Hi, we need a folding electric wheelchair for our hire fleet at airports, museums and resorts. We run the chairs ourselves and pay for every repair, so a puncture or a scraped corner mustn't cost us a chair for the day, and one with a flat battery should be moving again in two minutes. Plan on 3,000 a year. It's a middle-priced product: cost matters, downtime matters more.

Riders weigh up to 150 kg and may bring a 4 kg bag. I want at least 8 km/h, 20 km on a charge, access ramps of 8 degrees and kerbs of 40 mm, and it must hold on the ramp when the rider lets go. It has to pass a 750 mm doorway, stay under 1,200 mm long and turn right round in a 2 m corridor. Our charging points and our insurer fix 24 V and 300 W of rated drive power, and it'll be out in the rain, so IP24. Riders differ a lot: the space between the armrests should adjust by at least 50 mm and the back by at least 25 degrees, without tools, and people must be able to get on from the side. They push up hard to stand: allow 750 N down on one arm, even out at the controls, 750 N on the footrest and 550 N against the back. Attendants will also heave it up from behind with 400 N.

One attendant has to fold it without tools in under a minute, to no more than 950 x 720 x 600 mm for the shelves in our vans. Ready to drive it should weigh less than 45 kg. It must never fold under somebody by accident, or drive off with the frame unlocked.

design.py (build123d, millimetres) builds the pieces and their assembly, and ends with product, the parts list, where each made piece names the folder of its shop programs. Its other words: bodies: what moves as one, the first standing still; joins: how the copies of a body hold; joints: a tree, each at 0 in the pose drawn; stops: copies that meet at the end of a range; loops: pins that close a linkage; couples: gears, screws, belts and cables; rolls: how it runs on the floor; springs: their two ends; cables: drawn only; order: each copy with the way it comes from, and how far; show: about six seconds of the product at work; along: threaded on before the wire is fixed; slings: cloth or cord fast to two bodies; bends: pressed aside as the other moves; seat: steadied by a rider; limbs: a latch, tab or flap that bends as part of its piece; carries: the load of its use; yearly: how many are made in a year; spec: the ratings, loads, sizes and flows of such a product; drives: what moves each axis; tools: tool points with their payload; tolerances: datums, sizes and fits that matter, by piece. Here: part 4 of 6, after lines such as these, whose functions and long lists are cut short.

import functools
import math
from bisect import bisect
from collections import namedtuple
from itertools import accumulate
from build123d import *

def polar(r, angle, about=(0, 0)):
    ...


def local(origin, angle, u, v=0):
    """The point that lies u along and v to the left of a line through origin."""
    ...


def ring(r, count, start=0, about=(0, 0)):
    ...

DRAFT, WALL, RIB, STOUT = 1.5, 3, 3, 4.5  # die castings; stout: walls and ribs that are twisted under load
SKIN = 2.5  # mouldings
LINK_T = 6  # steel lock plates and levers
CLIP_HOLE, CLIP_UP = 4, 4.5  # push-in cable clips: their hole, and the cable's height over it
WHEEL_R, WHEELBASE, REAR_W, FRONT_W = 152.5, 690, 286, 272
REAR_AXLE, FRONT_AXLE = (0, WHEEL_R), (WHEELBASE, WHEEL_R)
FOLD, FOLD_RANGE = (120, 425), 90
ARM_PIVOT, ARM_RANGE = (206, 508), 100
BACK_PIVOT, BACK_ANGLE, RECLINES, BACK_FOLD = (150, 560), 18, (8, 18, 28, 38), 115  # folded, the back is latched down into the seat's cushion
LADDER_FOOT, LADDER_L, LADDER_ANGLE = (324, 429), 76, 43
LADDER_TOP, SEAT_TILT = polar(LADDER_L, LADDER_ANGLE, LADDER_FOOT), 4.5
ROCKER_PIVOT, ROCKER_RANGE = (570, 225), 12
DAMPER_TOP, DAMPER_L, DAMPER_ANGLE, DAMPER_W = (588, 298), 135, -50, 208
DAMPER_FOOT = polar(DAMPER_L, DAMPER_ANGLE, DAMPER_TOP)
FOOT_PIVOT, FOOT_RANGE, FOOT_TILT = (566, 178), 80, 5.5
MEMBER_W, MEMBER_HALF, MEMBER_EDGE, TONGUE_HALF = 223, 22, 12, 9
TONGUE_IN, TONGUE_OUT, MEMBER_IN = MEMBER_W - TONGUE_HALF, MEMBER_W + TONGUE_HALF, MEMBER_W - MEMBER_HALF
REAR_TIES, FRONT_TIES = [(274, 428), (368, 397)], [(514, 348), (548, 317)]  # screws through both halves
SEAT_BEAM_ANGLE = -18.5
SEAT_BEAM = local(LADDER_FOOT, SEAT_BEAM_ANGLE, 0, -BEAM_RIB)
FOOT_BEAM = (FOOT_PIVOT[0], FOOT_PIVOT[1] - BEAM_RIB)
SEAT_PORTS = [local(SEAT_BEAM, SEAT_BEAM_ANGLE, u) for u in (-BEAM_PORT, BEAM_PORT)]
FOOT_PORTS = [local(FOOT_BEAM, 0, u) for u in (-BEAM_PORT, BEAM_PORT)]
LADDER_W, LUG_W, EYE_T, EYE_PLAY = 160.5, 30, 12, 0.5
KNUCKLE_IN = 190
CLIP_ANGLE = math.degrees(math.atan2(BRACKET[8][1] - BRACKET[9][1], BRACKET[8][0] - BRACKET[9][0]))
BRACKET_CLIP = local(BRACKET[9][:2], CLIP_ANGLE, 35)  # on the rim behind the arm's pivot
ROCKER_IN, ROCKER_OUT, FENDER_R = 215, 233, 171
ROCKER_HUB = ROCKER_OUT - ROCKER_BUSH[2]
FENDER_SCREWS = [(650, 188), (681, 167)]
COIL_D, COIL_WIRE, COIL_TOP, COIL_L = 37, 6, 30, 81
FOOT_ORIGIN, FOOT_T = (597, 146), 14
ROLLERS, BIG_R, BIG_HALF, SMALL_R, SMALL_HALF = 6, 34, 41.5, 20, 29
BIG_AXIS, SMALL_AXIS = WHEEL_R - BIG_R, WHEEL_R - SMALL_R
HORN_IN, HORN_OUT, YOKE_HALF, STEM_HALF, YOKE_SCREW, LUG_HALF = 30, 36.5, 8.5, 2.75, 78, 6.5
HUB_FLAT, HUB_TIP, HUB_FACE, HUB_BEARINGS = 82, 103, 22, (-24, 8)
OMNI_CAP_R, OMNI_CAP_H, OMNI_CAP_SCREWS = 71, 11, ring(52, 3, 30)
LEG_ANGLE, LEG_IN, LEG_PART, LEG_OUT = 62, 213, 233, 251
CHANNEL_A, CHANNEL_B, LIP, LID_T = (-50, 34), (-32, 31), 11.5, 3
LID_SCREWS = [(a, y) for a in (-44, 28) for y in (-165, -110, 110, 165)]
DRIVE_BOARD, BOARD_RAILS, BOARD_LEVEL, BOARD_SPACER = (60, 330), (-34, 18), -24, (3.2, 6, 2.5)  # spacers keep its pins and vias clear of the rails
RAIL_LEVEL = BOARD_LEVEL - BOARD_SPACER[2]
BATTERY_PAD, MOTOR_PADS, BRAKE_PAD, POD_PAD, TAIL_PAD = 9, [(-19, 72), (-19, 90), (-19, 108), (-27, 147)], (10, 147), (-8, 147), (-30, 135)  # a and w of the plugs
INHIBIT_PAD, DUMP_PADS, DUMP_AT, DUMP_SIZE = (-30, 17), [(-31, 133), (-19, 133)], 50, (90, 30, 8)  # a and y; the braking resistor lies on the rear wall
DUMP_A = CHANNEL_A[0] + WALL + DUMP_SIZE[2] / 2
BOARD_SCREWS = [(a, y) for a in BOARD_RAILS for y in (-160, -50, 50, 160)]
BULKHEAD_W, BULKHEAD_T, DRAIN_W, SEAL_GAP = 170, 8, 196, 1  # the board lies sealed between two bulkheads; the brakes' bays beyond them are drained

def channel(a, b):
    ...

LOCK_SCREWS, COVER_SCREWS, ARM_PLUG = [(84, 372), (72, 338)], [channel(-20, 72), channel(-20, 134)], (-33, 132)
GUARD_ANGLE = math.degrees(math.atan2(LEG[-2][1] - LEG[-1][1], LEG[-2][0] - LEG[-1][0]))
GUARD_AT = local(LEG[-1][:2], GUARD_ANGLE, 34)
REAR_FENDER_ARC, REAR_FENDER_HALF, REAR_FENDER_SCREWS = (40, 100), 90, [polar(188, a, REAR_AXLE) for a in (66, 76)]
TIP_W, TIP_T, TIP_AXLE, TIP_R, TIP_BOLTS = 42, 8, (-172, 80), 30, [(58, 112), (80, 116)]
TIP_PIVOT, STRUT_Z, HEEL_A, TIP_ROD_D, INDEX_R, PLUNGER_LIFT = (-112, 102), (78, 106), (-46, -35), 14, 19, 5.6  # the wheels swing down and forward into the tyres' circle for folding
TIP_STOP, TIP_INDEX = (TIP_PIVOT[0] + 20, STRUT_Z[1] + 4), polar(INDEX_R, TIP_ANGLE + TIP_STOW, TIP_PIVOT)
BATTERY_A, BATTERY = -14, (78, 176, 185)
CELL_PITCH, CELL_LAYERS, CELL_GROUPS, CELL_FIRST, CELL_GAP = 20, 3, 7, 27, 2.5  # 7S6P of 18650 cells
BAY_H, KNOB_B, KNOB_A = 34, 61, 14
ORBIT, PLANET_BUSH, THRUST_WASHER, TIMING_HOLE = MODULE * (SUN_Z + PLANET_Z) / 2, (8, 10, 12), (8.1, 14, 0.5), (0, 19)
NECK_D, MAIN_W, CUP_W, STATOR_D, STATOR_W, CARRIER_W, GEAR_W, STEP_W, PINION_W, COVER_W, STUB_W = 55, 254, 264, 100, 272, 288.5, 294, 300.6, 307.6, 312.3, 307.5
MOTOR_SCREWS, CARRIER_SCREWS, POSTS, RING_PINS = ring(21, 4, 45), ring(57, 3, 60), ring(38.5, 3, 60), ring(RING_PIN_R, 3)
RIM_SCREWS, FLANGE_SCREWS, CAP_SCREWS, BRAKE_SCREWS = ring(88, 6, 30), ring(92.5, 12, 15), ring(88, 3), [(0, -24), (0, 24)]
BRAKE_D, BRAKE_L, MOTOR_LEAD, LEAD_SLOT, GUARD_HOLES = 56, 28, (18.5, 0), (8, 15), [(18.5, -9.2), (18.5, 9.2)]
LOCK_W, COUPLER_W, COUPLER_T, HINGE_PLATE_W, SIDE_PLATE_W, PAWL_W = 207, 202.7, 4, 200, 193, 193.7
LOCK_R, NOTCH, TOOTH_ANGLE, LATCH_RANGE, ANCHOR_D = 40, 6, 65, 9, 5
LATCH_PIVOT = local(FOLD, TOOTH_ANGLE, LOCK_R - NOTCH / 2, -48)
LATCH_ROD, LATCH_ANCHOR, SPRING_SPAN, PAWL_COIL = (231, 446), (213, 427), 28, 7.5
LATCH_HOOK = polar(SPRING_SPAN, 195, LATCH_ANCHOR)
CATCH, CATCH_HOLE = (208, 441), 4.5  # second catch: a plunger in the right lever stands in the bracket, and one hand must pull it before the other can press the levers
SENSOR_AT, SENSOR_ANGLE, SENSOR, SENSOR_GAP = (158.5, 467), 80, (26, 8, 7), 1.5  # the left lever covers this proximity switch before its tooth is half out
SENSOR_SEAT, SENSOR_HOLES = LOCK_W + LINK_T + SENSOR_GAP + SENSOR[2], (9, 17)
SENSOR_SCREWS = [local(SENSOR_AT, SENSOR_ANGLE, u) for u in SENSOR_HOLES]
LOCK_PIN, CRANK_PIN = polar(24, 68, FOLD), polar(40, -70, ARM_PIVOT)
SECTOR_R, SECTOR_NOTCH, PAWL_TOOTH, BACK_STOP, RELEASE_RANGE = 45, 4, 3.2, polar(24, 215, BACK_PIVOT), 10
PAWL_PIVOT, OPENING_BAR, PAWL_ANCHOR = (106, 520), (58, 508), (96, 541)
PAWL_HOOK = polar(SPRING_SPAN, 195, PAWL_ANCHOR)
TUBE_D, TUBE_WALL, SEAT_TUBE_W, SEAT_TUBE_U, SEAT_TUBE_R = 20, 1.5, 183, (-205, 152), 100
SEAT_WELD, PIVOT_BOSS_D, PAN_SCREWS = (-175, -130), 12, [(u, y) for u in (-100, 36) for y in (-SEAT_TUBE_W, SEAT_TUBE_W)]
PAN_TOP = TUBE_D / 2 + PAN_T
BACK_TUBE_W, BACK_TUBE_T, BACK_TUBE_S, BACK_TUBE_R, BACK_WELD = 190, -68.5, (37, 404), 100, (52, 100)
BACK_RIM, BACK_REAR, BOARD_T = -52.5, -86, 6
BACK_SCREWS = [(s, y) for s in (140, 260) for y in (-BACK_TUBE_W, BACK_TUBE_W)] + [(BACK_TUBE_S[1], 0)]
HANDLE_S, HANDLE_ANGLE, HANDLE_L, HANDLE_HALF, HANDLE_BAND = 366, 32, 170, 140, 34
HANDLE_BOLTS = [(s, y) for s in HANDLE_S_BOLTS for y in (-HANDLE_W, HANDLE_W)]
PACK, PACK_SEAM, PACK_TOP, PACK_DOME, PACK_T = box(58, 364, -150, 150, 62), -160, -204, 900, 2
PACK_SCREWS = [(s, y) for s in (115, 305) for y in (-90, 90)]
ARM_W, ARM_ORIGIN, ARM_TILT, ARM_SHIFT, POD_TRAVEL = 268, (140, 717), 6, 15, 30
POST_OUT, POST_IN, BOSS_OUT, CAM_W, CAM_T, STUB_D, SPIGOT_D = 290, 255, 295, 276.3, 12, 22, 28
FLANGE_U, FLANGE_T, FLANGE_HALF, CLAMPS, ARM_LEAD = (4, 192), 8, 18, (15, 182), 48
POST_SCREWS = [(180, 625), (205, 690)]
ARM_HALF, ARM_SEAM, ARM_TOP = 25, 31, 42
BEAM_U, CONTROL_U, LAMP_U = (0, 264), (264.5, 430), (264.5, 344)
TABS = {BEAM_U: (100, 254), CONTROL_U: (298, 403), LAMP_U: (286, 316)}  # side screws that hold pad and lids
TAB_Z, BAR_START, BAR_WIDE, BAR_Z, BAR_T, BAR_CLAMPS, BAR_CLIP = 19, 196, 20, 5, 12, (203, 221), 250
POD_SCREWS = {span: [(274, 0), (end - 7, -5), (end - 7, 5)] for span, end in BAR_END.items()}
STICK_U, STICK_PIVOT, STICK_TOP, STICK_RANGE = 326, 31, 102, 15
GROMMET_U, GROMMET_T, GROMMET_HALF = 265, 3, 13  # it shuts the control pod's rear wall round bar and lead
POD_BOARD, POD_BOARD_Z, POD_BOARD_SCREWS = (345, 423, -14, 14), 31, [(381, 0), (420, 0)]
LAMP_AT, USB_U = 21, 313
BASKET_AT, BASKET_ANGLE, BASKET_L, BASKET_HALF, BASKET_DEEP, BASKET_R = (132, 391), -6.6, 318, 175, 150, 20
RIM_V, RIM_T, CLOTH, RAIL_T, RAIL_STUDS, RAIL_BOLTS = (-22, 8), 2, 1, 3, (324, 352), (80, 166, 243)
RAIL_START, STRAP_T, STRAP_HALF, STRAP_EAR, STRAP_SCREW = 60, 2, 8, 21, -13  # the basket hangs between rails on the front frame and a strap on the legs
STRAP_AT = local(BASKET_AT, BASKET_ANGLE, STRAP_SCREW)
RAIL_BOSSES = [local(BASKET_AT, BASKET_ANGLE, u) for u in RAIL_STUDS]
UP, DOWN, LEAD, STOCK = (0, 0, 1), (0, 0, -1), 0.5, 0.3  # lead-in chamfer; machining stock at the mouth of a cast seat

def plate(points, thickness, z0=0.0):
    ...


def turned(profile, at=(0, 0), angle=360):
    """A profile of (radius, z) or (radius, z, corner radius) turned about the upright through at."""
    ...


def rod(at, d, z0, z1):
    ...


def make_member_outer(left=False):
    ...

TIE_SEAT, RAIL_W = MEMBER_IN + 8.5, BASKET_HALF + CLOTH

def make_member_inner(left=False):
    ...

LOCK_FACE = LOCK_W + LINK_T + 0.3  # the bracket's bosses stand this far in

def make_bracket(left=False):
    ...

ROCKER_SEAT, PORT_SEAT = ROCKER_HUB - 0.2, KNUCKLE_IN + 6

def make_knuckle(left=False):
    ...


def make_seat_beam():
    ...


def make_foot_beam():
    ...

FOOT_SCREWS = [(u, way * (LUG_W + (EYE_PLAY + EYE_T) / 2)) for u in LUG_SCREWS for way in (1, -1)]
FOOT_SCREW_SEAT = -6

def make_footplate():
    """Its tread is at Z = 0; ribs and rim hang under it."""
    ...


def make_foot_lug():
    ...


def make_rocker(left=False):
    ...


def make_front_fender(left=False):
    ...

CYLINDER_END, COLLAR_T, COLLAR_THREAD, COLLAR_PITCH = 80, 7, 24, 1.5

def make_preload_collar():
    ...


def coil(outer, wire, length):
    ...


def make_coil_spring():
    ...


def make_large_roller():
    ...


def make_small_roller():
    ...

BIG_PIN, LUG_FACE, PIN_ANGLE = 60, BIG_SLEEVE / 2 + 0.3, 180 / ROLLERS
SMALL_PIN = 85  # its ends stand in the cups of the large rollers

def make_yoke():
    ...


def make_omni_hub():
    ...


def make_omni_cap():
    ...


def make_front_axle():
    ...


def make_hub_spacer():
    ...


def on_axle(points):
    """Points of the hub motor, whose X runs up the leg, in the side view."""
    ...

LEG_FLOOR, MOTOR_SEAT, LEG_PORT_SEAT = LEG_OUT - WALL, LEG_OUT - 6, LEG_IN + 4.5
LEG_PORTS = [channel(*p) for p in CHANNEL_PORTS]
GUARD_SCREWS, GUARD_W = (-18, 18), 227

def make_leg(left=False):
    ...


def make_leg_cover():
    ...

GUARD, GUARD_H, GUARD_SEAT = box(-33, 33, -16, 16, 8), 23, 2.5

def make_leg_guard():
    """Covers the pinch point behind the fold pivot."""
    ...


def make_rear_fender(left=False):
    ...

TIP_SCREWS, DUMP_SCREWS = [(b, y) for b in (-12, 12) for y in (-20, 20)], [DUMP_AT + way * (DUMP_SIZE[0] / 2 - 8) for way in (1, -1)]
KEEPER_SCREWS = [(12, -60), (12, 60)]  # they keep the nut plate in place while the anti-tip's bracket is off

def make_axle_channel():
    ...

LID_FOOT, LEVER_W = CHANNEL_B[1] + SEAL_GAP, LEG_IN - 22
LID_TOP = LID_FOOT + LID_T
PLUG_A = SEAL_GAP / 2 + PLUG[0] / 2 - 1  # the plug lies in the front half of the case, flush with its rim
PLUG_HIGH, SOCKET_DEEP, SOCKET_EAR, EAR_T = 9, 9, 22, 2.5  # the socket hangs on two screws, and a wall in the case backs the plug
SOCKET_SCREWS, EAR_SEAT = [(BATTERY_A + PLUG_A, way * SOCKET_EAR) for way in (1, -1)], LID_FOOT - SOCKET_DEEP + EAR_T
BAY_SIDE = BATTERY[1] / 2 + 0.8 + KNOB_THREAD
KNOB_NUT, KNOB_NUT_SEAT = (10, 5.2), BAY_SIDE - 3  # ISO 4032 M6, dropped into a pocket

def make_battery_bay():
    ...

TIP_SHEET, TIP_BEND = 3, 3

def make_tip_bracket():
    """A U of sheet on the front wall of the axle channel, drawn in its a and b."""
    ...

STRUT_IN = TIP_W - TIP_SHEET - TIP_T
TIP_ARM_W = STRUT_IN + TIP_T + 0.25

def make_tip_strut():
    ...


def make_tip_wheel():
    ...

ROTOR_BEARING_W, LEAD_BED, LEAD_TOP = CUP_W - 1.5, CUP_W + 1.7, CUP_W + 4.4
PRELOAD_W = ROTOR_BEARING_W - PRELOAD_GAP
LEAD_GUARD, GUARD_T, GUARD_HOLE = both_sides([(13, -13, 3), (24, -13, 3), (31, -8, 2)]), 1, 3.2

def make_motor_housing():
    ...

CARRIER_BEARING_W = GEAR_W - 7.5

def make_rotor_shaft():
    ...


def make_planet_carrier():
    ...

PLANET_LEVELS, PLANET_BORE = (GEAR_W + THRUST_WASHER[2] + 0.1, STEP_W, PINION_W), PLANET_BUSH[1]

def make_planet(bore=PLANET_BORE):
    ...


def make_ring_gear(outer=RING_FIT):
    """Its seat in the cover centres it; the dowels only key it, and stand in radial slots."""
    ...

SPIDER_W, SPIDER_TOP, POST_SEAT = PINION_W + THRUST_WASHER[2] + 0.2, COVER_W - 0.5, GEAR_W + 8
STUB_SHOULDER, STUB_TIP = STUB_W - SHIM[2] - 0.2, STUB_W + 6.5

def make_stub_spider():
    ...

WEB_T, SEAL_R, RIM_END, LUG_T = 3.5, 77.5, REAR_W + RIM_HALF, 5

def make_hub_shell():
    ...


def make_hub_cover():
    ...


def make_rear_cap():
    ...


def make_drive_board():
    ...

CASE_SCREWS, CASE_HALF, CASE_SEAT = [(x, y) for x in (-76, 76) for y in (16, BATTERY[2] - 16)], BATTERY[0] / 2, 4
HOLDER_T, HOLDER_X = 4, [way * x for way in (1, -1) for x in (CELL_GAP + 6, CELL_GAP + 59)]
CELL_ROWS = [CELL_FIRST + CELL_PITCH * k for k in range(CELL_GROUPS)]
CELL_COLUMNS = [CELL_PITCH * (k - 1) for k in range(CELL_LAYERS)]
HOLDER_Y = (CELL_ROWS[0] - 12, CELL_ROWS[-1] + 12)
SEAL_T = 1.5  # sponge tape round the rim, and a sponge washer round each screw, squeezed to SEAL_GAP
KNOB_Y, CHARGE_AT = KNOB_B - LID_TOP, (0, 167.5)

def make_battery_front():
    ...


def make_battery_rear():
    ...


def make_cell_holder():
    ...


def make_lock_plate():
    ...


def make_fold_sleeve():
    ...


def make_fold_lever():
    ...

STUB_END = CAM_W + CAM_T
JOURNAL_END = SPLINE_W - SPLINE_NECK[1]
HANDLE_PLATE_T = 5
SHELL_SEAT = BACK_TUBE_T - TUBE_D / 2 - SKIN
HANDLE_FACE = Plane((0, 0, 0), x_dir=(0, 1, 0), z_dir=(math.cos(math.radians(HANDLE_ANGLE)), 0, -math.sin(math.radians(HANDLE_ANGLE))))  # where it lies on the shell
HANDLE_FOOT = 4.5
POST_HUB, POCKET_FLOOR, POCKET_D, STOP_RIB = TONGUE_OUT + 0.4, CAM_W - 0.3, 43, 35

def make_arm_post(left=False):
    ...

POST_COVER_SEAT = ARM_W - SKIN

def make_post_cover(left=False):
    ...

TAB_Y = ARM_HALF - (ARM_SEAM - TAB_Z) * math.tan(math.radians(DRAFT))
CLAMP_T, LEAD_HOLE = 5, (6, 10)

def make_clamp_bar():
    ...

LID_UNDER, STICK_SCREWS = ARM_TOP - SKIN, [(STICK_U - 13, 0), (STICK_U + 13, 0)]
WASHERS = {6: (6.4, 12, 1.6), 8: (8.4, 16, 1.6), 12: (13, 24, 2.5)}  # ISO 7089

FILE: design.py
def make_anchor_pin(length):
    """Its neck, at Z = 0, takes the hook of a spring."""
    r = ANCHOR_D / 2
    with BuildPart() as pin:
        add(turned([(0, -2), (r, -2, 0.5), (r, -0.8), (r - 0.8, -0.6), (r - 0.8, 0.6), (r, 0.8), (r, length - 2.4), (r - 0.4, length - 2), (0, length - 2)]))
    return pin.part


def make_hole_plug():
    with BuildPart() as plug:
        add(turned([(0, -0.3), (6.55, -0.3), (6.6, -3), (7, -3), (7.4, -2), (7.4, -1.6), (7, -1.6), (7, 0), (8, 0), (8, 0.6), (0, 0.9)]))
    return plug.part


def make_tube_plug():
    bore = TUBE_D / 2 - TUBE_WALL
    ribs = [point for z in (-9, -6, -3) for point in ((bore - 0.5, z), (bore + 0.15, z + 1), (bore + 0.15, z + 1.5), (bore - 0.5, z + 1.5))]
    with BuildPart() as plug:
        add(turned([(0, 0), (bore - 1.5, 0), (bore - 1.5, -9), *ribs, (bore - 0.5, 0), (TUBE_D / 2, 0), (TUBE_D / 2, 1.5), (TUBE_D / 2 - 1, 2.5), (0, 2.5)]))
    return plug.part


def make_grommet(hole, length, long=0):
    """It is split, so that it goes round a lead whose plug has passed; long: the length of an oval hole, along X."""
    r, half = hole / 2, max(long - hole, 0) / 2
    wall = [(r - 0.5, -length), (r, -length), (r + 0.15, 1 - length), (r + 0.15, 0), (r + 1, 0), (r + 1, 1), (r - 0.5, 1)]
    with BuildPart() as sleeve:
        for turn in (Rot(0, 0, 0), Rot(0, 0, 180)):
            add(turned(wall, angle=180).moved(turn * Pos(half, 0) * Rot(0, 0, -90)))
            if half:
                add(plate([(*p, 0) for p in wall], 2 * half, -half).moved(turn * Rot(0, 0, 90) * Rot(90, 0, 0)))
    return sleeve.part


def clip_stem(length=5):
    """A fir-tree stem; its fins are drawn pressed flat in their hole"""
    return turned([(0, -length), (CLIP_HOLE / 2 - 0.5, -length), (CLIP_HOLE / 2 + 0.04, 1 - length), (CLIP_HOLE / 2 + 0.04, 0), (3.5, 0), (3.5, 1.2), (0, 1.2)])


def make_cable_clip():
    """It grips a cable that runs along X."""
    with BuildPart() as clip:
        add([clip_stem(), coil(7.4, 1.4, 5).moved(Pos(-2.5, 0, CLIP_UP) * Rot(0, 90, 0))])
    return clip.part


ARM_PLUG_L = 40


def make_arm_plug():
    """Plug and socket, mated, along X."""
    with BuildPart() as plug:
        add([clip_stem(3), rod((0, 0), 8.6, -ARM_PLUG_L / 2, ARM_PLUG_L / 2).moved(Pos(0, 0, CLIP_UP) * Rot(0, 90, 0))])
    return plug.part


def make_o_ring(bore, cord):
    with BuildPart() as seal:
        Torus((bore + cord) / 2, cord / 2)
    return seal.part


# ================================================================ where the pieces sit, in the order of assembly
RIGHT, LEFT = 1, -1
SIDES, HAND = (RIGHT, LEFT), {RIGHT: "Right", LEFT: "Left"}
SIDE, OVER = Location(Plane.XZ), Rot(180, 0, 0)
PLACES, BODIES, JOINS = {}, {"frame": []}, []
ABOVE, BELOW, AHEAD, BEHIND = Vector(0, 0, 1), Vector(0, 0, -1), Vector(1, 0, 0), Vector(-1, 0, 0)


def outward(s):
    return Vector(0, -s, 0)


def spot(s, at, w=0):
    return Vector(at[0], -s * w, at[1])


def heading(angle):
    return spot(0, polar(1, angle))


def side(s, at, w=0, out=1, angle=0):
    """A place in the side view, w from the middle on side s; its Z points outward (1) or inward (-1)."""
    return SIDE * Pos(*at, s * w) * Rot(0, 0, angle) * (Pos() if s * out > 0 else OVER)


def flat(s, w, thickness=LINK_T):
    """The place of a flat piece that serves both sides, with its inner face at w."""
    return SIDE * Pos(0, 0, w if s > 0 else -w - thickness)


def tilted(at, angle, y=0):
    return Pos(at[0], y, at[1]) * Rot(0, -angle, 0)


def axis(place):
    return Plane(place).z_dir


def numbers(vector):
    return [round(v, 4) + 0.0 for v in vector]


def step(names, way, travel):
    """way: where it comes from, or a list of moves from its place outward."""
    return {"put": names} | ({"path": [numbers(move) for move in way]} if isinstance(way, list) else {"from": numbers(way), "travel": travel} if way else {})


def copy(piece, body, place):
    PLACES.setdefault(piece, []).append(place)
    BODIES.setdefault(body, []).append(name := f"{piece}-{len(PLACES[piece])}")
    return name


def put(steps, piece, body, place, way=None, travel=600, **joins):
    """Fits one copy; it comes along its own Z if no way is given. joins: press=copy, glue=copy and so on."""
    name = copy(piece, body, place)
    steps.append(step([name], (way or axis(place)) if steps else None, travel))
    JOINS.extend([name, other, how] for how, others in joins.items() for other in ([others] if isinstance(others, str) else others))
    return name


def put_all(steps, piece, body, places, way=None, travel=600, **joins):
    """Fits several copies that come the same way."""
    names = [copy(piece, body, place) for place in places]
    steps.append(step(names, way or axis(places[0]), travel))
    JOINS.extend([name, other, how] for how, others in joins.items() for other in ([others] if isinstance(others, str) else others) for name in names)
    return names


def put_unit(steps, parts, place, way, travel=600):
    """Fits the fixed and the moving part of a bought unit: (piece, body, copy that it is pressed into or None)."""
    names = [copy(piece, body, place) for piece, body, _ in parts]
    steps.append(step(names, way if steps else None, travel))
    JOINS.extend([name, seat, "press"] for name, (_, _, seat) in zip(names, parts) if seat)
    return names


def put_group(steps, name, own, way, travel=600):
    steps += [{"group": name, "steps": own}, step(["@" + name], way, travel)]


def placed(piece, shape):
    return [place * shape for place in PLACES[piece]]


def inside(s, depth, then):
    """In from the middle of the chair, for what can't come straight."""
    return [outward(-s) * depth, then * 900]


def fit_pivot(steps, screw, body, place, way):
    """A shoulder screw whose shoulder passes through reamed holes, so that its thread takes no bending; place: the shoulder's end, way: that of washer and nut."""
    put(steps, screw, body, place)
    put(steps, "Washer M8", body, place * OVER, way)
    put(steps, "Lock nut M8", body, place * OVER * Pos(0, 0, WASHERS[8][2]), way)


# ---- front frame
def fit_spring(steps, anchor_body, hook_body, s, anchor, hook, w, anchor_seat, hook_seat, way):
    put(steps, "Anchor pin", anchor_body, side(s, anchor, w), inside(s, 40, way), press=anchor_seat)
    put(steps, "Hook pin", hook_body, side(s, hook, w), inside(s, 40, way), press=hook_seat)
    along = (spot(s, hook) - spot(s, anchor)).normalized()
    start, end = spot(s, anchor, w) + along * ANCHOR_D / 2, spot(s, hook, w) - along * ANCHOR_D / 2  # its hooks, which go on round the necks of the pins, are not drawn
    spring = put(steps, "Pawl spring", anchor_body, Location(Plane(start, z_dir=along)), inside(s, 20, way))
    SPRINGS.append({"copy": spring, "from": [anchor_body, numbers(start)], "to": [hook_body, numbers(end)]})


def tied_pair(lever, bar, body, at, w):
    """Two levers on the ends of a rod."""
    steps = []
    put(steps, bar, body, SIDE * Pos(*at))
    for s in SIDES:
        put(steps, lever, body, flat(s, w), outward(s))
        put(steps, "Button screw M6x16", body, side(s, at, w + LINK_T))
    return steps


def fit_front_frame(steps):
    put(steps, "Seat beam", "frame", SIDE * Pos(*SEAT_BEAM) * Rot(0, 0, SEAT_BEAM_ANGLE))
    for s in SIDES:
        put(steps, "Ladder link", f"{HAND[s]} ladder link", side(s, LADDER_FOOT, LADDER_W + (EYE_T + EYE_PLAY) / 2, angle=LADDER_ANGLE))
        put(steps, "Shoulder screw 10x12.5", "frame", side(s, LADDER_FOOT, LADDER_W))
    for s in SIDES:
        own = []
        bracket = put(own, f"{HAND[s]} bracket", "frame", SIDE)
        put(own, "Bush 16x18x15", "frame", side(s, FOLD, LOCK_FACE + 2), outward(-s), press=bracket)
        put(own, "Bush 22x25x15", "frame", side(s, ARM_PIVOT, LOCK_FACE + 2), outward(-s), press=bracket)
        put(own, "Cable clip", "frame", Location(Plane(spot(s, local(BRACKET_CLIP, CLIP_ANGLE, 0, -0.14), MEMBER_W), x_dir=outward(s), z_dir=heading(CLIP_ANGLE + 90))), press=bracket)
        if s == LEFT:
            put(own, "Latch sensor", "frame", side(s, SENSOR_AT, SENSOR_SEAT, -1, SENSOR_ANGLE))
            put_all(own, "Button screw M3x12", "frame", [side(s, at, SENSOR_SEAT - SENSOR[2], -1) for at in SENSOR_SCREWS])
        put(steps, f"{HAND[s]} inner member", "frame", SIDE, outward(s))
        put_group(steps, f"{HAND[s]} bracket", own, outward(s))
        put_all(steps, "Screw M8x50", "frame", [side(s, at, TONGUE_OUT) for at in SEAT_PORTS])
        if s == RIGHT:
            put_group(steps, "fold levers", tied_pair("Fold lever", "Latch rod", "fold levers", LATCH_ROD, LOCK_W), outward(LEFT))
        put(steps, "Shoulder screw 10x6.5", "frame", side(s, LATCH_PIVOT, LOCK_FACE, -1), inside(s, 40, BELOW))
        fit_spring(steps, "frame", "fold levers", s, LATCH_ANCHOR, LATCH_HOOK, LOCK_W - 4, bracket, f"Fold lever-{1 + (s == LEFT)}", BELOW)
    put(steps, "Washer M6", "fold levers", side(RIGHT, CATCH, LOCK_W, -1), inside(RIGHT, 40, BELOW))
    put_unit(steps, [("Plunger body", "fold levers", None), ("Plunger pin", "fold catch", None)], side(RIGHT, CATCH, LOCK_W - WASHERS[6][2], -1), inside(RIGHT, 40, BELOW))
    for s in SIDES:
        put(steps, f"{HAND[s]} knuckle", "frame", SIDE, outward(s))
        put(steps, f"{HAND[s]} outer member", "frame", SIDE, outward(s))
        put_all(steps, "Screw M8x25", "frame", [side(s, at, TIE_SEAT, -1) for at in REAR_TIES + FRONT_TIES], inside(s, 70, BELOW))
        put_all(steps, "Hole plug", "frame", [side(s, at, MEMBER_IN, -1) for at in REAR_TIES + FRONT_TIES], inside(s, 20, BELOW), press=f"{HAND[s]} inner member-1")
    own = []
    put(own, "Foot beam", "frame", SIDE * Pos(*FOOT_BEAM))
    for s in SIDES:
        put(own, "Foot lug", "footplate", flat(s, LUG_W + EYE_PLAY / 2, EYE_T), outward(s))
        put(own, "Wave washer M10", "frame", side(s, FOOT_PIVOT, LUG_W + EYE_T + 0.4))
    fit_pivot(own, "Shoulder screw 10x86", "frame", side(RIGHT, FOOT_PIVOT, -LUG_W - EYE_T - 1), outward(LEFT))
    put(own, "Footplate", "footplate", FOOT, -axis(FOOT))
    put_all(own, "Screw M6x16", "footplate", [FOOT * Pos(*at, FOOT_SCREW_SEAT) * OVER for at in FOOT_SCREWS])
    put_group(steps, "footrest", own, BELOW)
    for s in SIDES:
        put_all(steps, "Screw M8x25", "frame", [side(s, at, PORT_SEAT) for at in FOOT_PORTS])


# ---- front suspension and omni wheels
def fit_roller(steps, size, place, body, wheel, way):
    own = []
    sleeve = put(own, f"{size} roller sleeve", body, place)
    core = put(own, f"{size} roller core", body, place, overmould=sleeve)
    put(own, f"{size} roller", body, place, overmould=core)
    put_group(steps, body, own, way)
    ROLLER_AXES.append((wheel, body, place))


def roller_ring(s, wheel, centre):
    """Two halves, each strung together pin by pin, close along their last two pins, which are parallel."""
    steps = []
    for first in (0, ROLLERS // 2):
        half, way = [], None
        for k in range(first, first + ROLLERS // 2):
            spoke, own = centre * Rot(0, 0, 2 * PIN_ANGLE * k), []
            small, large = spoke * Pos(SMALL_AXIS, 0) * Rot(90, 0, 0), spoke * Rot(0, 0, PIN_ANGLE) * Pos(BIG_AXIS, 0) * Rot(90, 0, 0)
            yoke = put(own, "Yoke", wheel, spoke)
            fit_roller(own, "Small", small, f"{HAND[s]} small roller {k + 1}", wheel, Plane(spoke).x_dir)
            put(own, "Dowel 6x85", wheel, small * Pos(0, 0, -SMALL_PIN / 2), press=yoke)  # the large rollers stop it before it can leave either horn
            put_group(half, f"{HAND[s]} yoke {k + 1}", own, way)
            way = -axis(large)
            put(half, "Dowel 6x60", wheel, large * Pos(0, 0, -BIG_PIN / 2), way, press=yoke)
            fit_roller(half, "Large", large, f"{HAND[s]} large roller {k + 1}", wheel, way)
        put_group(steps, f"{HAND[s]} rollers from {first + 1}", half, -way if first else None)
    return steps


def omni_wheel(s):
    wheel, rocker, centre, steps = f"{HAND[s]} omni wheel", f"{HAND[s]} rocker", side(s, FRONT_AXLE, FRONT_W), []
    hub = put(steps, "Omni hub", wheel, centre)
    for z, way in zip(HUB_BEARINGS, (-1, 1)):
        put_unit(steps, [("Bearing 6002 outer", wheel, hub), ("Bearing 6002 inner", rocker, None)], centre * Pos(0, 0, z), outward(s) * way)
        if way < 0:
            put(steps, "Hub spacer", rocker, centre * Pos(0, 0, z + 9))
    put(steps, "Front axle", rocker, side(s, FRONT_AXLE))
    put_group(steps, f"{HAND[s]} roller ring", roller_ring(s, wheel, centre), outward(-s))
    put_all(steps, "Screw M6x16", wheel, [centre * Pos(*at, -STEM_HALF) * OVER for at in ring(YOKE_SCREW, ROLLERS)])
    put(steps, "Omni cap", wheel, centre)
    put_all(steps, "Tapping screw 2.9x9.5", wheel, [centre * Pos(*at, HUB_FACE - WALL) * OVER for at in OMNI_CAP_SCREWS])
    return steps


def fit_suspension(steps, s):
    rocker, damper, own = f"{HAND[s]} rocker", f"{HAND[s]} damper", []
    arm = put(own, rocker, rocker, SIDE)
    put(own, "Bush 20x23x25", rocker, side(s, ROCKER_PIVOT, ROCKER_HUB), outward(-s), press=arm)
    put_group(steps, rocker, own, outward(s))
    put(steps, "Rocker pin", "frame", side(s, ROCKER_PIVOT), glue=f"{HAND[s]} knuckle-1")  # retaining compound
    put(steps, "Large washer M6", "frame", side(s, ROCKER_PIVOT, KNUCKLE_IN, -1), inside(s, 20, AHEAD))
    put(steps, "Button screw M6x12", "frame", side(s, ROCKER_PIVOT, KNUCKLE_IN - 1.6, -1), inside(s, 40, AHEAD))
    strut, own = Location(Plane(spot(s, DAMPER_TOP, DAMPER_W), x_dir=heading(DAMPER_ANGLE + 90), z_dir=heading(DAMPER_ANGLE))), []
    cylinder = put_unit(own, [("Damper body", damper, None), ("Damper rod", f"{damper} rod", None)], strut, None)[0]
    spring = put(own, "Coil spring", damper, strut * Pos(0, 0, COIL_TOP), -axis(strut))
    put(own, "Preload collar", damper, strut * Pos(0, 0, COIL_TOP - COLLAR_T), -axis(strut), glue=[cylinder, spring])  # threadlocker keeps the preload as set, and a drop of adhesive the spring's end on the collar
    SPRINGS.append({"copy": spring, "from": [damper, numbers((strut * Pos(0, 0, COIL_TOP)).position)], "to": [f"{damper} rod", numbers((strut * Pos(0, 0, COIL_TOP + COIL_L)).position)]})
    put_group(steps, damper, own, inside(s, 60, heading(20)))
    for body, at, way in (("frame", DAMPER_TOP, AHEAD), (rocker, DAMPER_FOOT, ABOVE)):
        fit_pivot(steps, "Shoulder screw 10x28.5", body, side(s, at, TONGUE_IN - EYE_T - EYE_PLAY), inside(s, 40, way))
    put(steps, f"{HAND[s]} front fender", rocker, SIDE, outward(s))
    put_all(steps, "Button screw M5x12", rocker, [side(s, at, ROCKER_OUT + SKIN) for at in FENDER_SCREWS])
    put_group(steps, f"{HAND[s]} omni wheel", omni_wheel(s), outward(s))
    put(steps, "Washer M12", rocker, side(s, FRONT_AXLE, ROCKER_IN, -1), inside(s, 21, BELOW))
    put(steps, "Lock nut M12", rocker, side(s, FRONT_AXLE, ROCKER_IN - WASHERS[12][2], -1), inside(s, 17.8, BELOW))  # 30 N m


# ---- rear frame
def hub_motor(s):
    wheel, rotor, hub, out, steps, own = f"{HAND[s]} rear wheel", f"{HAND[s]} rotor", side(s, REAR_AXLE, angle=LEG_ANGLE), outward(s), [], []
    at = lambda w, point=(0, 0): hub * Pos(*point, w)
    shell = put(steps, "Hub shell", wheel, hub)
    neck = put_unit(steps, [("Bearing 6811 outer", wheel, shell), ("Bearing 6811 inner", "legs", None)], at(MAIN_W), out)[1]
    housing = put(steps, "Motor housing", "legs", hub, glue=neck)  # a slip fit with retaining compound leaves the bearing its play
    put(steps, "Lead guard", "legs", at(LEAD_TOP))
    put_all(steps, "Button screw M3x6", "legs", [at(LEAD_TOP + GUARD_T, point) for point in GUARD_HOLES])
    put(steps, "Stator", "legs", hub, glue=housing)  # retaining compound for 180 C: a hot housing outgrows a press fit
    put(steps, "Preload washer", "legs", at(PRELOAD_W))
    shaft = put(own, "Rotor shaft", rotor, hub)
    race_6900 = put_unit(own, [("Bearing 6900 outer", "legs", None), ("Bearing 6900 inner", rotor, shaft)], at(CARRIER_BEARING_W), -out)[0]
    put(own, "Rotor", rotor, hub, -out, glue=shaft)  # retaining compound
    put_unit(own, [("Bearing 6800 outer", "legs", None), ("Bearing 6800 inner", rotor, shaft)], at(ROTOR_BEARING_W), -out)
    put_group(steps, rotor, own, out)
    carrier = put(steps, "Planet carrier", "legs", hub, glue=race_6900)  # the fixed bearing: the washer seats it on its shoulder while the retaining compound sets
    put_all(steps, "Screw M4x14", "legs", [at(GEAR_W, point) for point in CARRIER_SCREWS])
    pins = put_all(steps, "Planet pin", "legs", [at(0, point) for point in ring(ORBIT, 3)], press=carrier)
    put_all(steps, "Thrust washer", "legs", [at(GEAR_W, point) for point in ring(ORBIT, 3)])
    for k in range(3):
        planet, place, own = f"{HAND[s]} planet {k + 1}", hub * Rot(0, 0, 120 * k) * Pos(ORBIT, 0), []
        put(own, "Bush 8x10x12", planet, place * Pos(0, 0, PLANET_LEVELS[0] + 0.5), press=put(own, "Planet", planet, place))
        put_group(steps, planet, own, out)
    put_all(steps, "Thrust washer", "legs", [at(SPIDER_W - THRUST_WASHER[2], point) for point in ring(ORBIT, 3)])
    put(steps, "Stub spider", "legs", hub, press=pins)
    put_all(steps, "Screw M4x14", "legs", [at(POST_SEAT, point) for point in POSTS])
    put(steps, "Shim", "legs", at(STUB_SHOULDER))
    put(steps, "O-ring", wheel, at(REAR_W - 0.575))
    own = []
    cover = put(own, "Hub cover", wheel, hub)
    put_all(own, "Dowel 4x14", wheel, [at(COVER_W + WALL - 14, point) for point in RING_PINS], press=cover)
    put(own, "Ring gear", wheel, hub, -out, press=cover)  # the dowels' tips clock it before its seat grips; retaining compound keeps it in when the cover is hot
    put_unit(own, [("Bearing 6902 outer", wheel, cover), ("Bearing 6902 inner", "legs", None)], at(STUB_W), -out)
    put_group(steps, f"{HAND[s]} hub cover", own, out)
    put_all(steps, "Screw M5x16", wheel, [at(REAR_W - WEB_T, point) * OVER for point in RIM_SCREWS])
    put(steps, "Tyre", wheel, at(REAR_W))
    put(steps, "Rim ring", wheel, hub)
    put_all(steps, "Button screw M4x12", wheel, [at(RIM_END + 3.5, point) for point in FLANGE_SCREWS])
    put(steps, "Rear cap", wheel, hub)
    put_all(steps, "Tapping screw 3.5x16", wheel, [at(REAR_W - WEB_T, point) * OVER for point in CAP_SCREWS])
    return steps

def battery():
    steps, block, holders, rear = [], [], [], PACK_AT * Rot(0, 180, 0)
    across = lambda x, y, z, way: PACK_AT * Pos(x, y, z) * Rot(0, 90 * way, 0)
    for s in SIDES:
        own, out, ends = [], Plane(PACK_AT).x_dir * s, (CELL_GAP, CELL_GAP + 65)
        holders += [put(own, "Cell holder", "legs", across(s * (x - HOLDER_T / 2), 0, 0, s)) for x in HOLDER_X[:2]]
        rows = [put_all(own, "Cell", "legs", [across(s * ends[k % 2 == 0], y, z, s * (1 if k % 2 else -1)) for z in CELL_COLUMNS], out, glue=holders[-2:]) for k, y in enumerate(CELL_ROWS)]
        for x, way, links in ((ends[0], -1, [(0, 1), (2, 3), (4, 5), (6,)]), (ends[1], 1, [(0,), (1, 2), (3, 4), (5, 6)])):
            for link in links:
                put(own, "Link strip" if link[1:] else "End strip", "legs", across(s * x, CELL_ROWS[link[0]], 0, s * way), weld=[cell for k in link for cell in rows[k]])
        put_group(block, f"{HAND[s]} cells", own, out)
    put(block, "Management board", "legs", PACK_AT * Pos(0, HOLDER_Y[1]), axis(AXLE), glue=holders)
    front = put(steps, "Battery front", "legs", PACK_AT)
    put_group(steps, "cell block", block, -axis(PACK_AT))
    put(steps, "Battery plug", "legs", PACK_AT * Pos(0, 0, PLUG_A), -axis(PACK_AT), glue=front)  # bedded in sealant
    put(steps, "Battery seal", "legs", PACK_AT, -axis(PACK_AT), glue=front)
    own = []
    put(own, "Battery rear", "legs", rear)
    put_all(own, "Sealing washer", "legs", [rear * Pos(*at, SEAL_GAP - SEAL_T) for at in CASE_SCREWS], -axis(rear))
    put(own, "Charging socket", "legs", rear * Pos(*CHARGE_AT, CASE_HALF))
    put(own, "Thin nut M8x1", "legs", rear * Pos(*CHARGE_AT, CASE_HALF - SKIN) * OVER)
    put_group(steps, "battery lid", own, axis(rear))
    put_all(steps, "Tapping screw 3.5x16", "legs", [rear * Pos(*at, CASE_SEAT) for at in CASE_SCREWS])
    return steps


def anti_tip():
    steps = []
    put(steps, "Tip rod", "anti-tip", SIDE * Pos(*TIP_AXLE))
    for s in SIDES:
        arm = put(steps, "Tip arm", "anti-tip", flat(s, TIP_ARM_W), outward(s))
        put(steps, "Tip stop pin", "anti-tip", side(s, TIP_STOP, TIP_ARM_W - LINK_T), press=arm)
        put(steps, "Tip wheel", f"{HAND[s]} tip wheel", side(s, TIP_AXLE, TIP_ARM_W + LINK_T + (EYE_T + EYE_PLAY) / 2))
        put(steps, "Shoulder screw 10x12.5", "anti-tip", side(s, TIP_AXLE, TIP_ARM_W + LINK_T))
    for s in SIDES:
        put(steps, "Tip strut", "legs", flat(s, STRUT_IN, TIP_T), BELOW)
        fit_pivot(steps, "Shoulder screw 10x14.5", "legs", side(s, TIP_PIVOT, STRUT_IN), inside(s, 16, BELOW))
    put_unit(steps, [("Plunger body", "legs", None), ("Plunger pin", "tip lock", None)], side(RIGHT, TIP_INDEX, STRUT_IN, -1), inside(RIGHT, 15, BELOW))
    return steps


def rear_frame():
    steps, up, own = [], axis(AXLE), []
    trough = put(steps, "Axle channel", "legs", SIDE * Pos(*REAR_AXLE) * Rot(0, 0, LEG_ANGLE - 90))
    forward = Plane(AXLE).x_dir
    put(steps, "Nut plate", "legs", AXLE * Pos(CHANNEL_A[1] - WALL, 0) * Rot(0, -90, 0), [forward * -30, up * 400])
    put_all(steps, "Button screw M6x12", "legs", [AXLE * Pos(CHANNEL_A[1], y, b) * Rot(0, 90, 0) for b, y in KEEPER_SCREWS])
    put(steps, "Tip bracket", "legs", SIDE * Pos(*REAR_AXLE) * Rot(0, 0, LEG_ANGLE - 90), forward)
    put_all(steps, "Button screw M6x12", "legs", [AXLE * Pos(CHANNEL_A[1] + TIP_SHEET, y, b) * Rot(0, 90, 0) for b, y in TIP_SCREWS])
    wall = AXLE * Pos(CHANNEL_A[0] + WALL, DUMP_AT) * Rot(0, 90, 0)
    put(own, "Thermal cut-out", "legs", AXLE * Pos(DUMP_A, DUMP_AT, DUMP_SIZE[1] / 2), glue=put(own, "Braking resistor", "legs", wall))  # heat-conducting epoxy for 200 C
    put_group(steps, "braking resistor", own, [forward * 20, up * 400])
    put_all(steps, "Button screw M4x10", "legs", [AXLE * Pos(CHANNEL_A[0], y) * Rot(0, -90, 0) for y in DUMP_SCREWS])
    put_all(steps, "Gap pad", "legs", [AXLE * Pos(MOTOR_PADS[1][0] + 13, -s * MOTOR_PADS[1][1], CHANNEL_B[0] + WALL) for s in SIDES], glue=trough)
    put_all(steps, "Board spacer", "legs", [AXLE * Pos(*at, RAIL_LEVEL) for at in BOARD_SCREWS])
    put(steps, "Drive board", "legs", AXLE * Pos(0, 0, BOARD_LEVEL))
    put_all(steps, "Screw M3x8", "legs", [AXLE * Pos(*at, BOARD_LEVEL + 1.6) for at in BOARD_SCREWS])
    put_group(steps, "anti-tip", anti_tip(), BELOW)
    for s in SIDES:
        put_all(steps, "Button screw M8x25", "legs", [side(s, at, TIP_W) for at in TIP_BOLTS])
        put_all(steps, "Lock nut M8", "legs", [side(s, at, STRUT_IN, -1) for at in TIP_BOLTS], inside(s, 16, BELOW))
    for s in SIDES:
        leg = put(steps, f"{HAND[s]} leg", "legs", SIDE, outward(s))
        put_all(steps, "Screw M6x20", "legs", [side(s, at, LEG_PORT_SEAT) for at in LEG_PORTS])
        put(steps, f"{HAND[s]} rear fender", "legs", SIDE, outward(s))
        put_all(steps, "Button screw M5x12", "legs", [side(s, at, LEG_OUT + SKIN) for at in REAR_FENDER_SCREWS])
        put_group(steps, f"{HAND[s]} hub motor", hub_motor(s), outward(s))
        put_all(steps, "Screw M6x20", "legs", [side(s, at, MOTOR_SEAT, -1) for at in on_axle(MOTOR_SCREWS)], inside(s, 55, up))
        put(steps, "Oval grommet", "legs", side(s, on_axle([MOTOR_LEAD])[0], MOTOR_SEAT, -1, LEG_ANGLE + 90), inside(s, 70, up), press=leg)
        put_unit(steps, [("Brake", "legs", None), ("Brake disc", f"{HAND[s]} rotor", None)], side(s, REAR_AXLE, LEG_IN, -1, LEG_ANGLE), [outward(-s) * 20, up * 6 - forward * 8, up * 900])
        for at in on_axle(BRAKE_SCREWS):
            put(steps, "Screw M4x35", "legs", side(s, at, LEG_IN - BRAKE_L, -1), [outward(-s) * 40, (spot(s, REAR_AXLE) - spot(s, at)), up * 900])
        guard = Location(Plane(spot(s, GUARD_AT, GUARD_W + 4), x_dir=heading(GUARD_ANGLE), z_dir=heading(GUARD_ANGLE + 90)))
        shield = put(steps, "Leg guard", "legs", guard)
        put_all(steps, "Tapping screw 3.5x13", "legs", [guard * Pos(u, 0, GUARD_SEAT) for u in GUARD_SCREWS])
        put(steps, "Bumper", "legs", guard * Pos(GUARD_SCREWS[1], 0, GUARD_H), press=shield)
    for s in SIDES:  # the rubber is bowed, slipped over the leads and sprung in under the lips
        put(steps, "Bulkhead", "legs", flat(s, BULKHEAD_W, BULKHEAD_T) * Pos(*REAR_AXLE) * Rot(0, 0, LEG_ANGLE - 90), up, press=trough)
    own = []
    bay = put(own, "Battery bay", "legs", AXLE)
    put(own, "Battery socket", "legs", AXLE * Pos(BATTERY_A + PLUG_A, 0, LID_TOP), -up, glue=bay)  # bedded in sealant
    put_all(own, "Tapping screw 3.5x9.5", "legs", [AXLE * Pos(*at, EAR_SEAT - EAR_T) * OVER for at in SOCKET_SCREWS])
    put(own, "Lid seal", "legs", AXLE * Pos(0, 0, LID_FOOT - SEAL_T), -up, glue=bay)
    put_group(steps, "battery bay", own, [up * 70, forward * -400])
    put_all(steps, "Tapping screw 3.5x13", "legs", [AXLE * Pos(*at, LID_TOP) for at in LID_SCREWS])
    for s in SIDES:
        own = []
        put(own, "Arm plug", "legs", side(s, channel(*ARM_PLUG), LEG_IN, angle=LEG_ANGLE), press=put(own, "Leg cover", "legs", flat(s, LEG_IN - 1.5, 1.5)))
        put_group(steps, f"{HAND[s]} leg cover", own, inside(s, 12, heading(LEG_ANGLE + 30)))
        put_all(steps, "Button screw M4x10", "legs", [side(s, at, LEG_IN - 1.5, -1) for at in COVER_SCREWS], inside(s, 60, up))
    put_group(steps, "battery", battery(), up)
    for s in SIDES:
        knob = AXLE * Pos(BATTERY_A + KNOB_A, -s * BAY_SIDE, KNOB_B) * Rot(90 * s, 0, 0)
        put(steps, "Nut M6", "legs", knob * Pos(0, 0, KNOB_NUT_SEAT - BAY_SIDE) * OVER * Rot(0, 0, 90), up)
        put(steps, "Locking knob", "legs", knob, [outward(s) * 20, forward * 400])
    return steps


def fit_fold(steps):
    put_group(steps, "rear frame", rear_frame(), -heading(LEG_ANGLE + 10))
    for s in SIDES:
        crank, own = f"{HAND[s]} crank", []
        put(steps, "Fold sleeve", "legs", side(s, FOLD, LOCK_W + LINK_T), inside(s, 40, ABOVE))
        put(steps, "Lock plate", "legs", flat(s, LOCK_W), inside(s, 20, BEHIND))
        put(steps, "Button screw M8x35", "legs", side(s, FOLD, LOCK_W, -1), inside(s, 60, ABOVE))
        put_all(steps, "Button screw M8x20", "legs", [side(s, at, LOCK_W, -1) for at in LOCK_SCREWS], inside(s, 40, ABOVE))
        plate_name = put(own, "Seat crank", crank, flat(s, LOCK_W))
        put(own, "Arm stub", crank, side(s, ARM_PIVOT), weld=plate_name)
        put_group(steps, crank, own, inside(s, 100, ABOVE))
        put(steps, "Coupler", f"{HAND[s]} coupler", flat(s, COUPLER_W, COUPLER_T), inside(s, 20, ABOVE))
        for body, at in (("legs", LOCK_PIN), (crank, CRANK_PIN)):
            put(steps, "Shoulder screw 10x4.5", body, side(s, at, LOCK_W, -1), inside(s, 40, ABOVE))


# ---- basket, seat and back
def fit_basket(steps):
    own, beside = [], SIDE * Pos(*BASKET_AT) * Rot(0, 0, BASKET_ANGLE)
    strap = put(steps, "Basket strap", "legs", BASKET, [Plane(BASKET).x_dir * 30, BELOW * 600])
    for s in SIDES:
        put(steps, "Button screw M5x8", "legs", side(s, STRAP_AT, LOCK_W - STRAP_T, -1), inside(s, 40, BEHIND))
    rim = put(own, "Basket rim", "frame", BASKET)
    belly = put(own, "Basket belly", "frame", beside, -axis(BASKET), sew=rim, glue=strap)  # its hem is sewn round the strap
    mesh = put(own, "Basket mesh", "frame", BASKET, Plane(BASKET).x_dir, sew=[rim, belly])
    for s in SIDES:
        put(own, "Basket side", "frame", beside * Pos(0, 0, s * (BASKET_HALF + CLOTH / 2) - CLOTH / 2), outward(s), sew=[rim, belly, mesh])
        put(own, "Basket rail", "frame", beside * Pos(0, 0, s * (RAIL_W + RAIL_T / 2) - RAIL_T / 2), outward(s))
        bolts = [local(BASKET_AT, BASKET_ANGLE, u) for u in RAIL_BOLTS]
        put_all(own, "Button screw M4x12", "frame", [side(s, at, RAIL_W + RAIL_T) for at in bolts])
        put_all(own, "Lock nut M4", "frame", [side(s, at, BASKET_HALF - RIM_T, -1) for at in bolts], inside(s, 40, ABOVE))
    put_group(steps, "basket", own, BELOW)
    for s in SIDES:
        put_all(steps, "Button screw M5x12", "frame", [side(s, at, RAIL_W, -1) for at in RAIL_BOSSES], inside(s, 14, heading(60)))


def fit_seat(steps):
    own, tube_in = [], SEAT_TUBE_W - TUBE_D / 2
    tube = put(own, "Seat tube", "seat", SEAT)
    for s in SIDES:
        put(own, "Side plate", "seat", flat(s, SIDE_PLATE_W), outward(s), weld=tube)
        put(own, "Pivot boss", "seat", side(s, LADDER_TOP, tube_in), weld=tube)
    put_all(own, "Tube plug", "seat", [SEAT * Pos(SEAT_TUBE_U[0], s * SEAT_TUBE_W) * Rot(0, -90, 0) for s in SIDES], press=tube)
    pan = put(own, "Seat pan", "seat", SEAT * Pos(0, 0, TUBE_D / 2))
    put_all(own, "Tapping screw 4.2x16", "seat", [SEAT * Pos(*at, PAN_TOP) for at in PAN_SCREWS])
    foam = put(own, "Seat foam", "seat", SEAT, glue=pan)  # hook tape holds the cushion, which lifts off the screws
    put(own, "Seat cover", "seat", SEAT, glue=foam)
    put_group(steps, "seat", own, [heading(60) * 60, ABOVE * 600])
    for s in SIDES:
        put(steps, "Shoulder screw 10x12.5", "seat", side(s, LADDER_TOP, tube_in, -1), [outward(-s) * 41, BELOW * 30, AHEAD * 600])


def fit_back(steps):
    own, frame, forward = [], [], axis(BACK)
    put(own, "Back shell", "back", BACK)
    tube = put(frame, "Back tube", "back", BACK * Pos(0, 0, BACK_TUBE_T))
    for s in SIDES:
        put(frame, "Hinge plate", "back", flat(s, HINGE_PLATE_W), outward(s), weld=tube)
        put(frame, "Handle plate", "back", BACK * Pos(0, 0, BACK_REAR + SKIN + HANDLE_PLATE_T / 2) * Rot(90 - 90 * s, 0, 0) * Pos(0, 0, -HANDLE_PLATE_T / 2), -forward, weld=tube)
    put_all(frame, "Tube plug", "back", [BACK * Pos(BACK_TUBE_S[0], s * BACK_TUBE_W, BACK_TUBE_T) * Rot(0, -90, 0) for s in SIDES], press=tube)
    put_group(own, "back frame", frame, forward)
    handle = put(own, "Handle", "back", GRIP, -forward)
    put_all(own, "Button screw M5x12", "back", [BACK * Pos(*at, BACK_REAR - HANDLE_FOOT) * OVER for at in HANDLE_BOLTS], [forward * -13, forward * -40 - axis(GRIP) * 30, axis(GRIP) * -400])
    put(own, "Tail lamp", "back", GRIP, Plane(GRIP).x_dir, glue=handle)
    put_all(own, "Tapping screw 4.2x13", "back", [BACK * Pos(*at, SHELL_SEAT) * OVER for at in BACK_SCREWS], [forward * -20, forward * -1 - Plane(BACK).x_dir * 6, forward * -400])
    board = put(own, "Back board", "back", BACK * Pos(0, 0, BACK_RIM - BOARD_T))
    put_all(own, "Tapping screw 4.2x13", "back", [BACK * Pos(*at, BACK_RIM) for at in BACK_SCREWS])
    foam = put(own, "Back foam", "back", BACK, glue=board)  # hook tape
    put(own, "Back cover", "back", BACK, glue=foam)
    base = put(own, "Pack base", "back", BACK, -forward)
    put_all(own, "Tapping screw 4.2x13", "back", [BACK * Pos(*at, BACK_REAR - PACK_T) * OVER for at in PACK_SCREWS])
    tape = put(own, "Zip", "back", BACK, -forward, sew=base)
    put(own, "Pack lid", "back", BACK, -forward, sew=tape)
    put_group(own, "opening bar", tied_pair("Back pawl", "Opening bar", "opening bar", OPENING_BAR, PAWL_W), BELOW)
    for k, s in enumerate(SIDES, 1):
        put(own, "Shoulder screw 10x6.5 M6", "back", side(s, PAWL_PIVOT, HINGE_PLATE_W, -1), inside(s, 40, BELOW))
        fit_spring(own, "back", "opening bar", s, PAWL_ANCHOR, PAWL_HOOK, HINGE_PLATE_W - 12, f"Hinge plate-{k}", f"Back pawl-{k}", heading(-40))
    put_group(steps, "back", own, BEHIND)
    for k, s in enumerate(SIDES, 1):
        put(steps, "Shoulder screw 10x14", f"{HAND[s]} crank", side(s, BACK_PIVOT, LOCK_W, -1), [outward(-s) * 40, heading(50) * 900])
        put(steps, "Thin nut M8", f"{HAND[s]} crank", side(s, BACK_PIVOT, LOCK_W + LINK_T))
        put(steps, "Stop pin", "back", side(s, BACK_STOP, HINGE_PLATE_W - LINK_T), press=f"Hinge plate-{k}")


# ---- arms
PODS, POD_BARS = {RIGHT: CONTROL_U, LEFT: LAMP_U}, {RIGHT: "Control pod bar", LEFT: "Lamp pod bar"}


def side_screws(steps, body, arm, span):
    for way in (1, -1):
        put_all(steps, "Tapping screw 2.9x13", body, [arm * Pos(u, way * (TAB_Y + 0.05), TAB_Z) * Rot(-90 * way, 0, 0) for u in TABS[span]])


def control_pod(arm, body):
    steps, own, up = [], [], axis(arm)
    shell = put(steps, "Control pod shell", body, arm)
    put(steps, "Sounder membrane", body, arm, glue=shell)
    put(steps, "Pod grommet", body, arm * Location(Plane((GROMMET_U, 0, 0), x_dir=(0, 1, 0), z_dir=(1, 0, 0))), up, glue=shell)
    cover = put(own, "Control lid", body, arm)
    put(own, "Pod seal", body, arm, -up, glue=cover)
    put(own, "Display window", body, arm * Pos(0, 0, ARM_TOP - 1), glue=cover)
    put(own, "Display", body, arm, -up, glue=cover)
    put(own, "Keypad", body, arm, -up)
    put(own, "Pod board", body, arm * Pos(0, 0, POD_BOARD_Z), -up)
    put_all(own, "Tapping screw 2.2x6.5", body, [arm * Pos(*at, POD_BOARD_Z) * OVER for at in POD_BOARD_SCREWS])
    stick = arm * Pos(STICK_U, 0)
    shaft = put_unit(own, [("Joystick base", body, None), ("Joystick shaft", "joystick", None)], stick, -up)[1]
    put_all(own, "Button screw M3x8", body, [arm * Pos(*at, ARM_TOP) for at in STICK_SCREWS])
    put(own, "Joystick boot", body, stick, glue=cover)
    put(own, "Joystick knob", "joystick", stick, press=shaft)
    return steps, own


def lamp_pod(arm, body):
    steps, own = [], []
    shell = put(steps, "Lamp pod shell", body, arm)
    put(steps, "USB module", body, arm * Pos(USB_U, 0), -axis(arm), glue=shell)
    put(steps, "Head lamp", body, arm * Pos(LAMP_U[1] - 0.15, 0, LAMP_AT) * Rot(0, 90, 0), glue=shell)
    put(own, "Lamp lid", body, arm)
    return steps, own


def fit_arm(steps, s):
    body, beam, pod, crank, arm, own = f"{HAND[s]} arm", f"{HAND[s]} arm beam", f"{HAND[s]} pod", f"{HAND[s]} crank", ARMS[s], []
    post = put(own, f"{HAND[s]} arm post", body, SIDE)
    put(own, "Bush 22x25x15", body, side(s, ARM_PIVOT, JOURNAL_END - 15), outward(s), press=post)
    put(own, "Bush 22x25x15", body, side(s, ARM_PIVOT, POST_HUB + 1), outward(-s), press=post)
    put(own, "Grommet", body, arm * Pos(ARM_LEAD, 0, -FLANGE_T) * OVER, [axis(arm) * -7, outward(-s) * 300], press=post)
    put(own, "Reflector", body, flat(s, POST_OUT - 0.8, 2), outward(s), glue=post)
    put(own, f"{HAND[s]} post cover", body, SIDE, outward(-s))
    put_all(own, "Tapping screw 3.5x13", body, [side(s, at, POST_COVER_SEAT, -1) for at in POST_SCREWS])
    put(own, "Arm beam", beam, arm)
    bar = put(own, "Clamp bar", body, arm * Pos(0, 0, WALL))
    put(own, "Small grommet", body, arm * Pos(ARM_LEAD, 0, WALL + CLAMP_T), press=bar)
    for u in CLAMPS:
        put(own, "Thumb screw", body, arm * Pos(u, 0, -FLANGE_T) * OVER, [axis(arm) * -17, outward(s) * 300])
    put(own, "Cable clip", pod, arm * Pos(BAR_CLIP, 0, BAR_Z + BAR_T), press=put(own, POD_BARS[s], pod, arm))
    for piece, z in (("Washer M6", 0), ("Pod clamp screw", -WASHERS[6][2])):
        put_all(own, piece, pod, [arm * Pos(u, 0, z) * OVER for u in BAR_CLAMPS], [axis(arm) * -18, outward(s) * 300])
    put(own, "Arm pad", beam, arm)
    side_screws(own, beam, arm, BEAM_U)
    shell, cover = (control_pod if s == RIGHT else lamp_pod)(arm, pod)
    put_group(own, f"{pod} shell", shell, Plane(arm).x_dir)
    put_all(own, "Screw M4x12", pod, [arm * Pos(*at) * OVER for at in POD_SCREWS[PODS[s]]])
    put_group(own, f"{pod} lid", cover, axis(arm))
    side_screws(own, pod, arm, PODS[s])
    put_group(steps, body, own, outward(s))
    put(steps, "Arm stop", crank, flat(s, CAM_W, CAM_T) * Pos(*ARM_PIVOT), outward(s))
    put(steps, "Large washer M6", crank, side(s, ARM_PIVOT, STUB_END))
    put(steps, "Button screw M6x12", crank, side(s, ARM_PIVOT, STUB_END + 1.6))
    put(steps, "Boss cap", body, side(s, ARM_PIVOT), press=post)


FOOT, SEAT, BASKET = tilted(FOOT_ORIGIN, FOOT_TILT), tilted(LADDER_TOP, SEAT_TILT), tilted(BASKET_AT, BASKET_ANGLE)
AXLE = tilted(REAR_AXLE, LEG_ANGLE - 90)
PACK_AT = AXLE * Location(Plane((BATTERY_A, 0, LID_TOP), x_dir=(0, 1, 0), z_dir=(1, 0, 0)))
BACK = Location(Plane(spot(0, BACK_PIVOT), x_dir=heading(90 + BACK_ANGLE), z_dir=heading(BACK_ANGLE)))
GRIP = BACK * Location(Plane((HANDLE_S, 0, BACK_REAR), x_dir=(0, 1, 0), z_dir=DOWN)) * Location(HANDLE_FACE).inverse()
ARMS = {s: tilted(ARM_ORIGIN, ARM_TILT, -s * ARM_W) for s in SIDES}
ORDER, SPRINGS, ROLLER_AXES = [], [], []
fit_front_frame(ORDER)
fit_fold(ORDER)
fit_basket(ORDER)
fit_seat(ORDER)
fit_back(ORDER)
for hand in SIDES:
    fit_suspension(ORDER, hand)
    fit_arm(ORDER, hand)


if __name__ == "__main__":
    assembly = Compound(children=[
        *placed("Right outer member", make_member_outer()),  # Right outer member
        *placed("Left outer member", make_member_outer(left=True)),  # Left outer member
        *placed("Right inner member", make_member_inner()),  # Right inner member
        *placed("Left inner member", make_member_inner(left=True)),  # Left inner member
        *placed("Right bracket", make_bracket()),  # Right bracket
        *placed("Left bracket", make_bracket(left=True)),  # Left bracket
        *placed("Right knuckle", make_knuckle()),  # Right knuckle
        *placed("Left knuckle", make_knuckle(left=True)),  # Left knuckle
        *placed("Right rocker", make_rocker()),  # Right rocker
        *placed("Left rocker", make_rocker(left=True)),  # Left rocker
        *placed("Right leg", make_leg()),  # Right leg
        *placed("Left leg", make_leg(left=True)),  # Left leg
        *placed("Right arm post", make_arm_post()),  # Right arm post
        *placed("Left arm post", make_arm_post(left=True)),  # Left arm post
        *placed("Right front fender", make_front_fender()),  # Right front fender
        *placed("Left front fender", make_front_fender(left=True)),  # Left front fender
        *placed("Right rear fender", make_rear_fender()),  # Right rear fender
        *placed("Left rear fender", make_rear_fender(left=True)),  # Left rear fender
        *placed("Right post cover", make_post_cover()),  # Right post cover
        *placed("Left post cover", make_post_cover(left=True)),  # Left post cover
        *placed("Seat beam", make_seat_beam()),  # Seat beam
        *placed("Foot beam", make_foot_beam()),  # Foot beam
        *placed("Axle channel", make_axle_channel()),  # Axle channel
        *placed("Footplate", make_footplate()),  # Footplate
        *placed("Foot lug", make_foot_lug()),  # Foot lug
        *placed("Preload collar", make_preload_collar()),  # Preload collar
        *placed("Clamp bar", make_clamp_bar()),  # Clamp bar
        *placed("Coil spring", make_coil_spring()),  # Coil spring
        *placed("Large roller", make_large_roller()),  # Large roller
        *placed("Small roller", make_small_roller()),  # Small roller
        *placed("Yoke", make_yoke()),  # Yoke
        *placed("Omni hub", make_omni_hub()),  # Omni hub
        *placed("Omni cap", make_omni_cap()),  # Omni cap
        *placed("Front axle", make_front_axle()),  # Front axle
        *placed("Hub spacer", make_hub_spacer()),  # Hub spacer
        *placed("Leg cover", make_leg_cover()),  # Leg cover
        *placed("Leg guard", make_leg_guard()),  # Leg guard
        *placed("Battery bay", make_battery_bay()),  # Battery bay
        *placed("Tip bracket", make_tip_bracket()),  # Tip bracket
        *placed("Tip strut", make_tip_strut()),  # Tip strut
        *placed("Tip wheel", make_tip_wheel()),  # Tip wheel
        *placed("Motor housing", make_motor_housing()),  # Motor housing
        *placed("Rotor shaft", make_rotor_shaft()),  # Rotor shaft
        *placed("Planet carrier", make_planet_carrier()),  # Planet carrier
        *placed("Planet", make_planet()),  # Planet
        *placed("Ring gear", make_ring_gear()),  # Ring gear
        *placed("Stub spider", make_stub_spider()),  # Stub spider
        *placed("Hub shell", make_hub_shell()),  # Hub shell
        *placed("Hub cover", make_hub_cover()),  # Hub cover
        *placed("Rear cap", make_rear_cap()),  # Rear cap
        *placed("Drive board", make_drive_board()),  # Drive board
        *placed("Battery front", make_battery_front()),  # Battery front
        *placed("Battery rear", make_battery_rear()),  # Battery rear
        *placed("Cell holder", make_cell_holder()),  # Cell holder
        *placed("Lock plate", make_lock_plate()),  # Lock plate
        *placed("Fold sleeve", make_fold_sleeve()),  # Fold sleeve
        *placed("Fold lever", make_fold_lever()),  # Fold lever
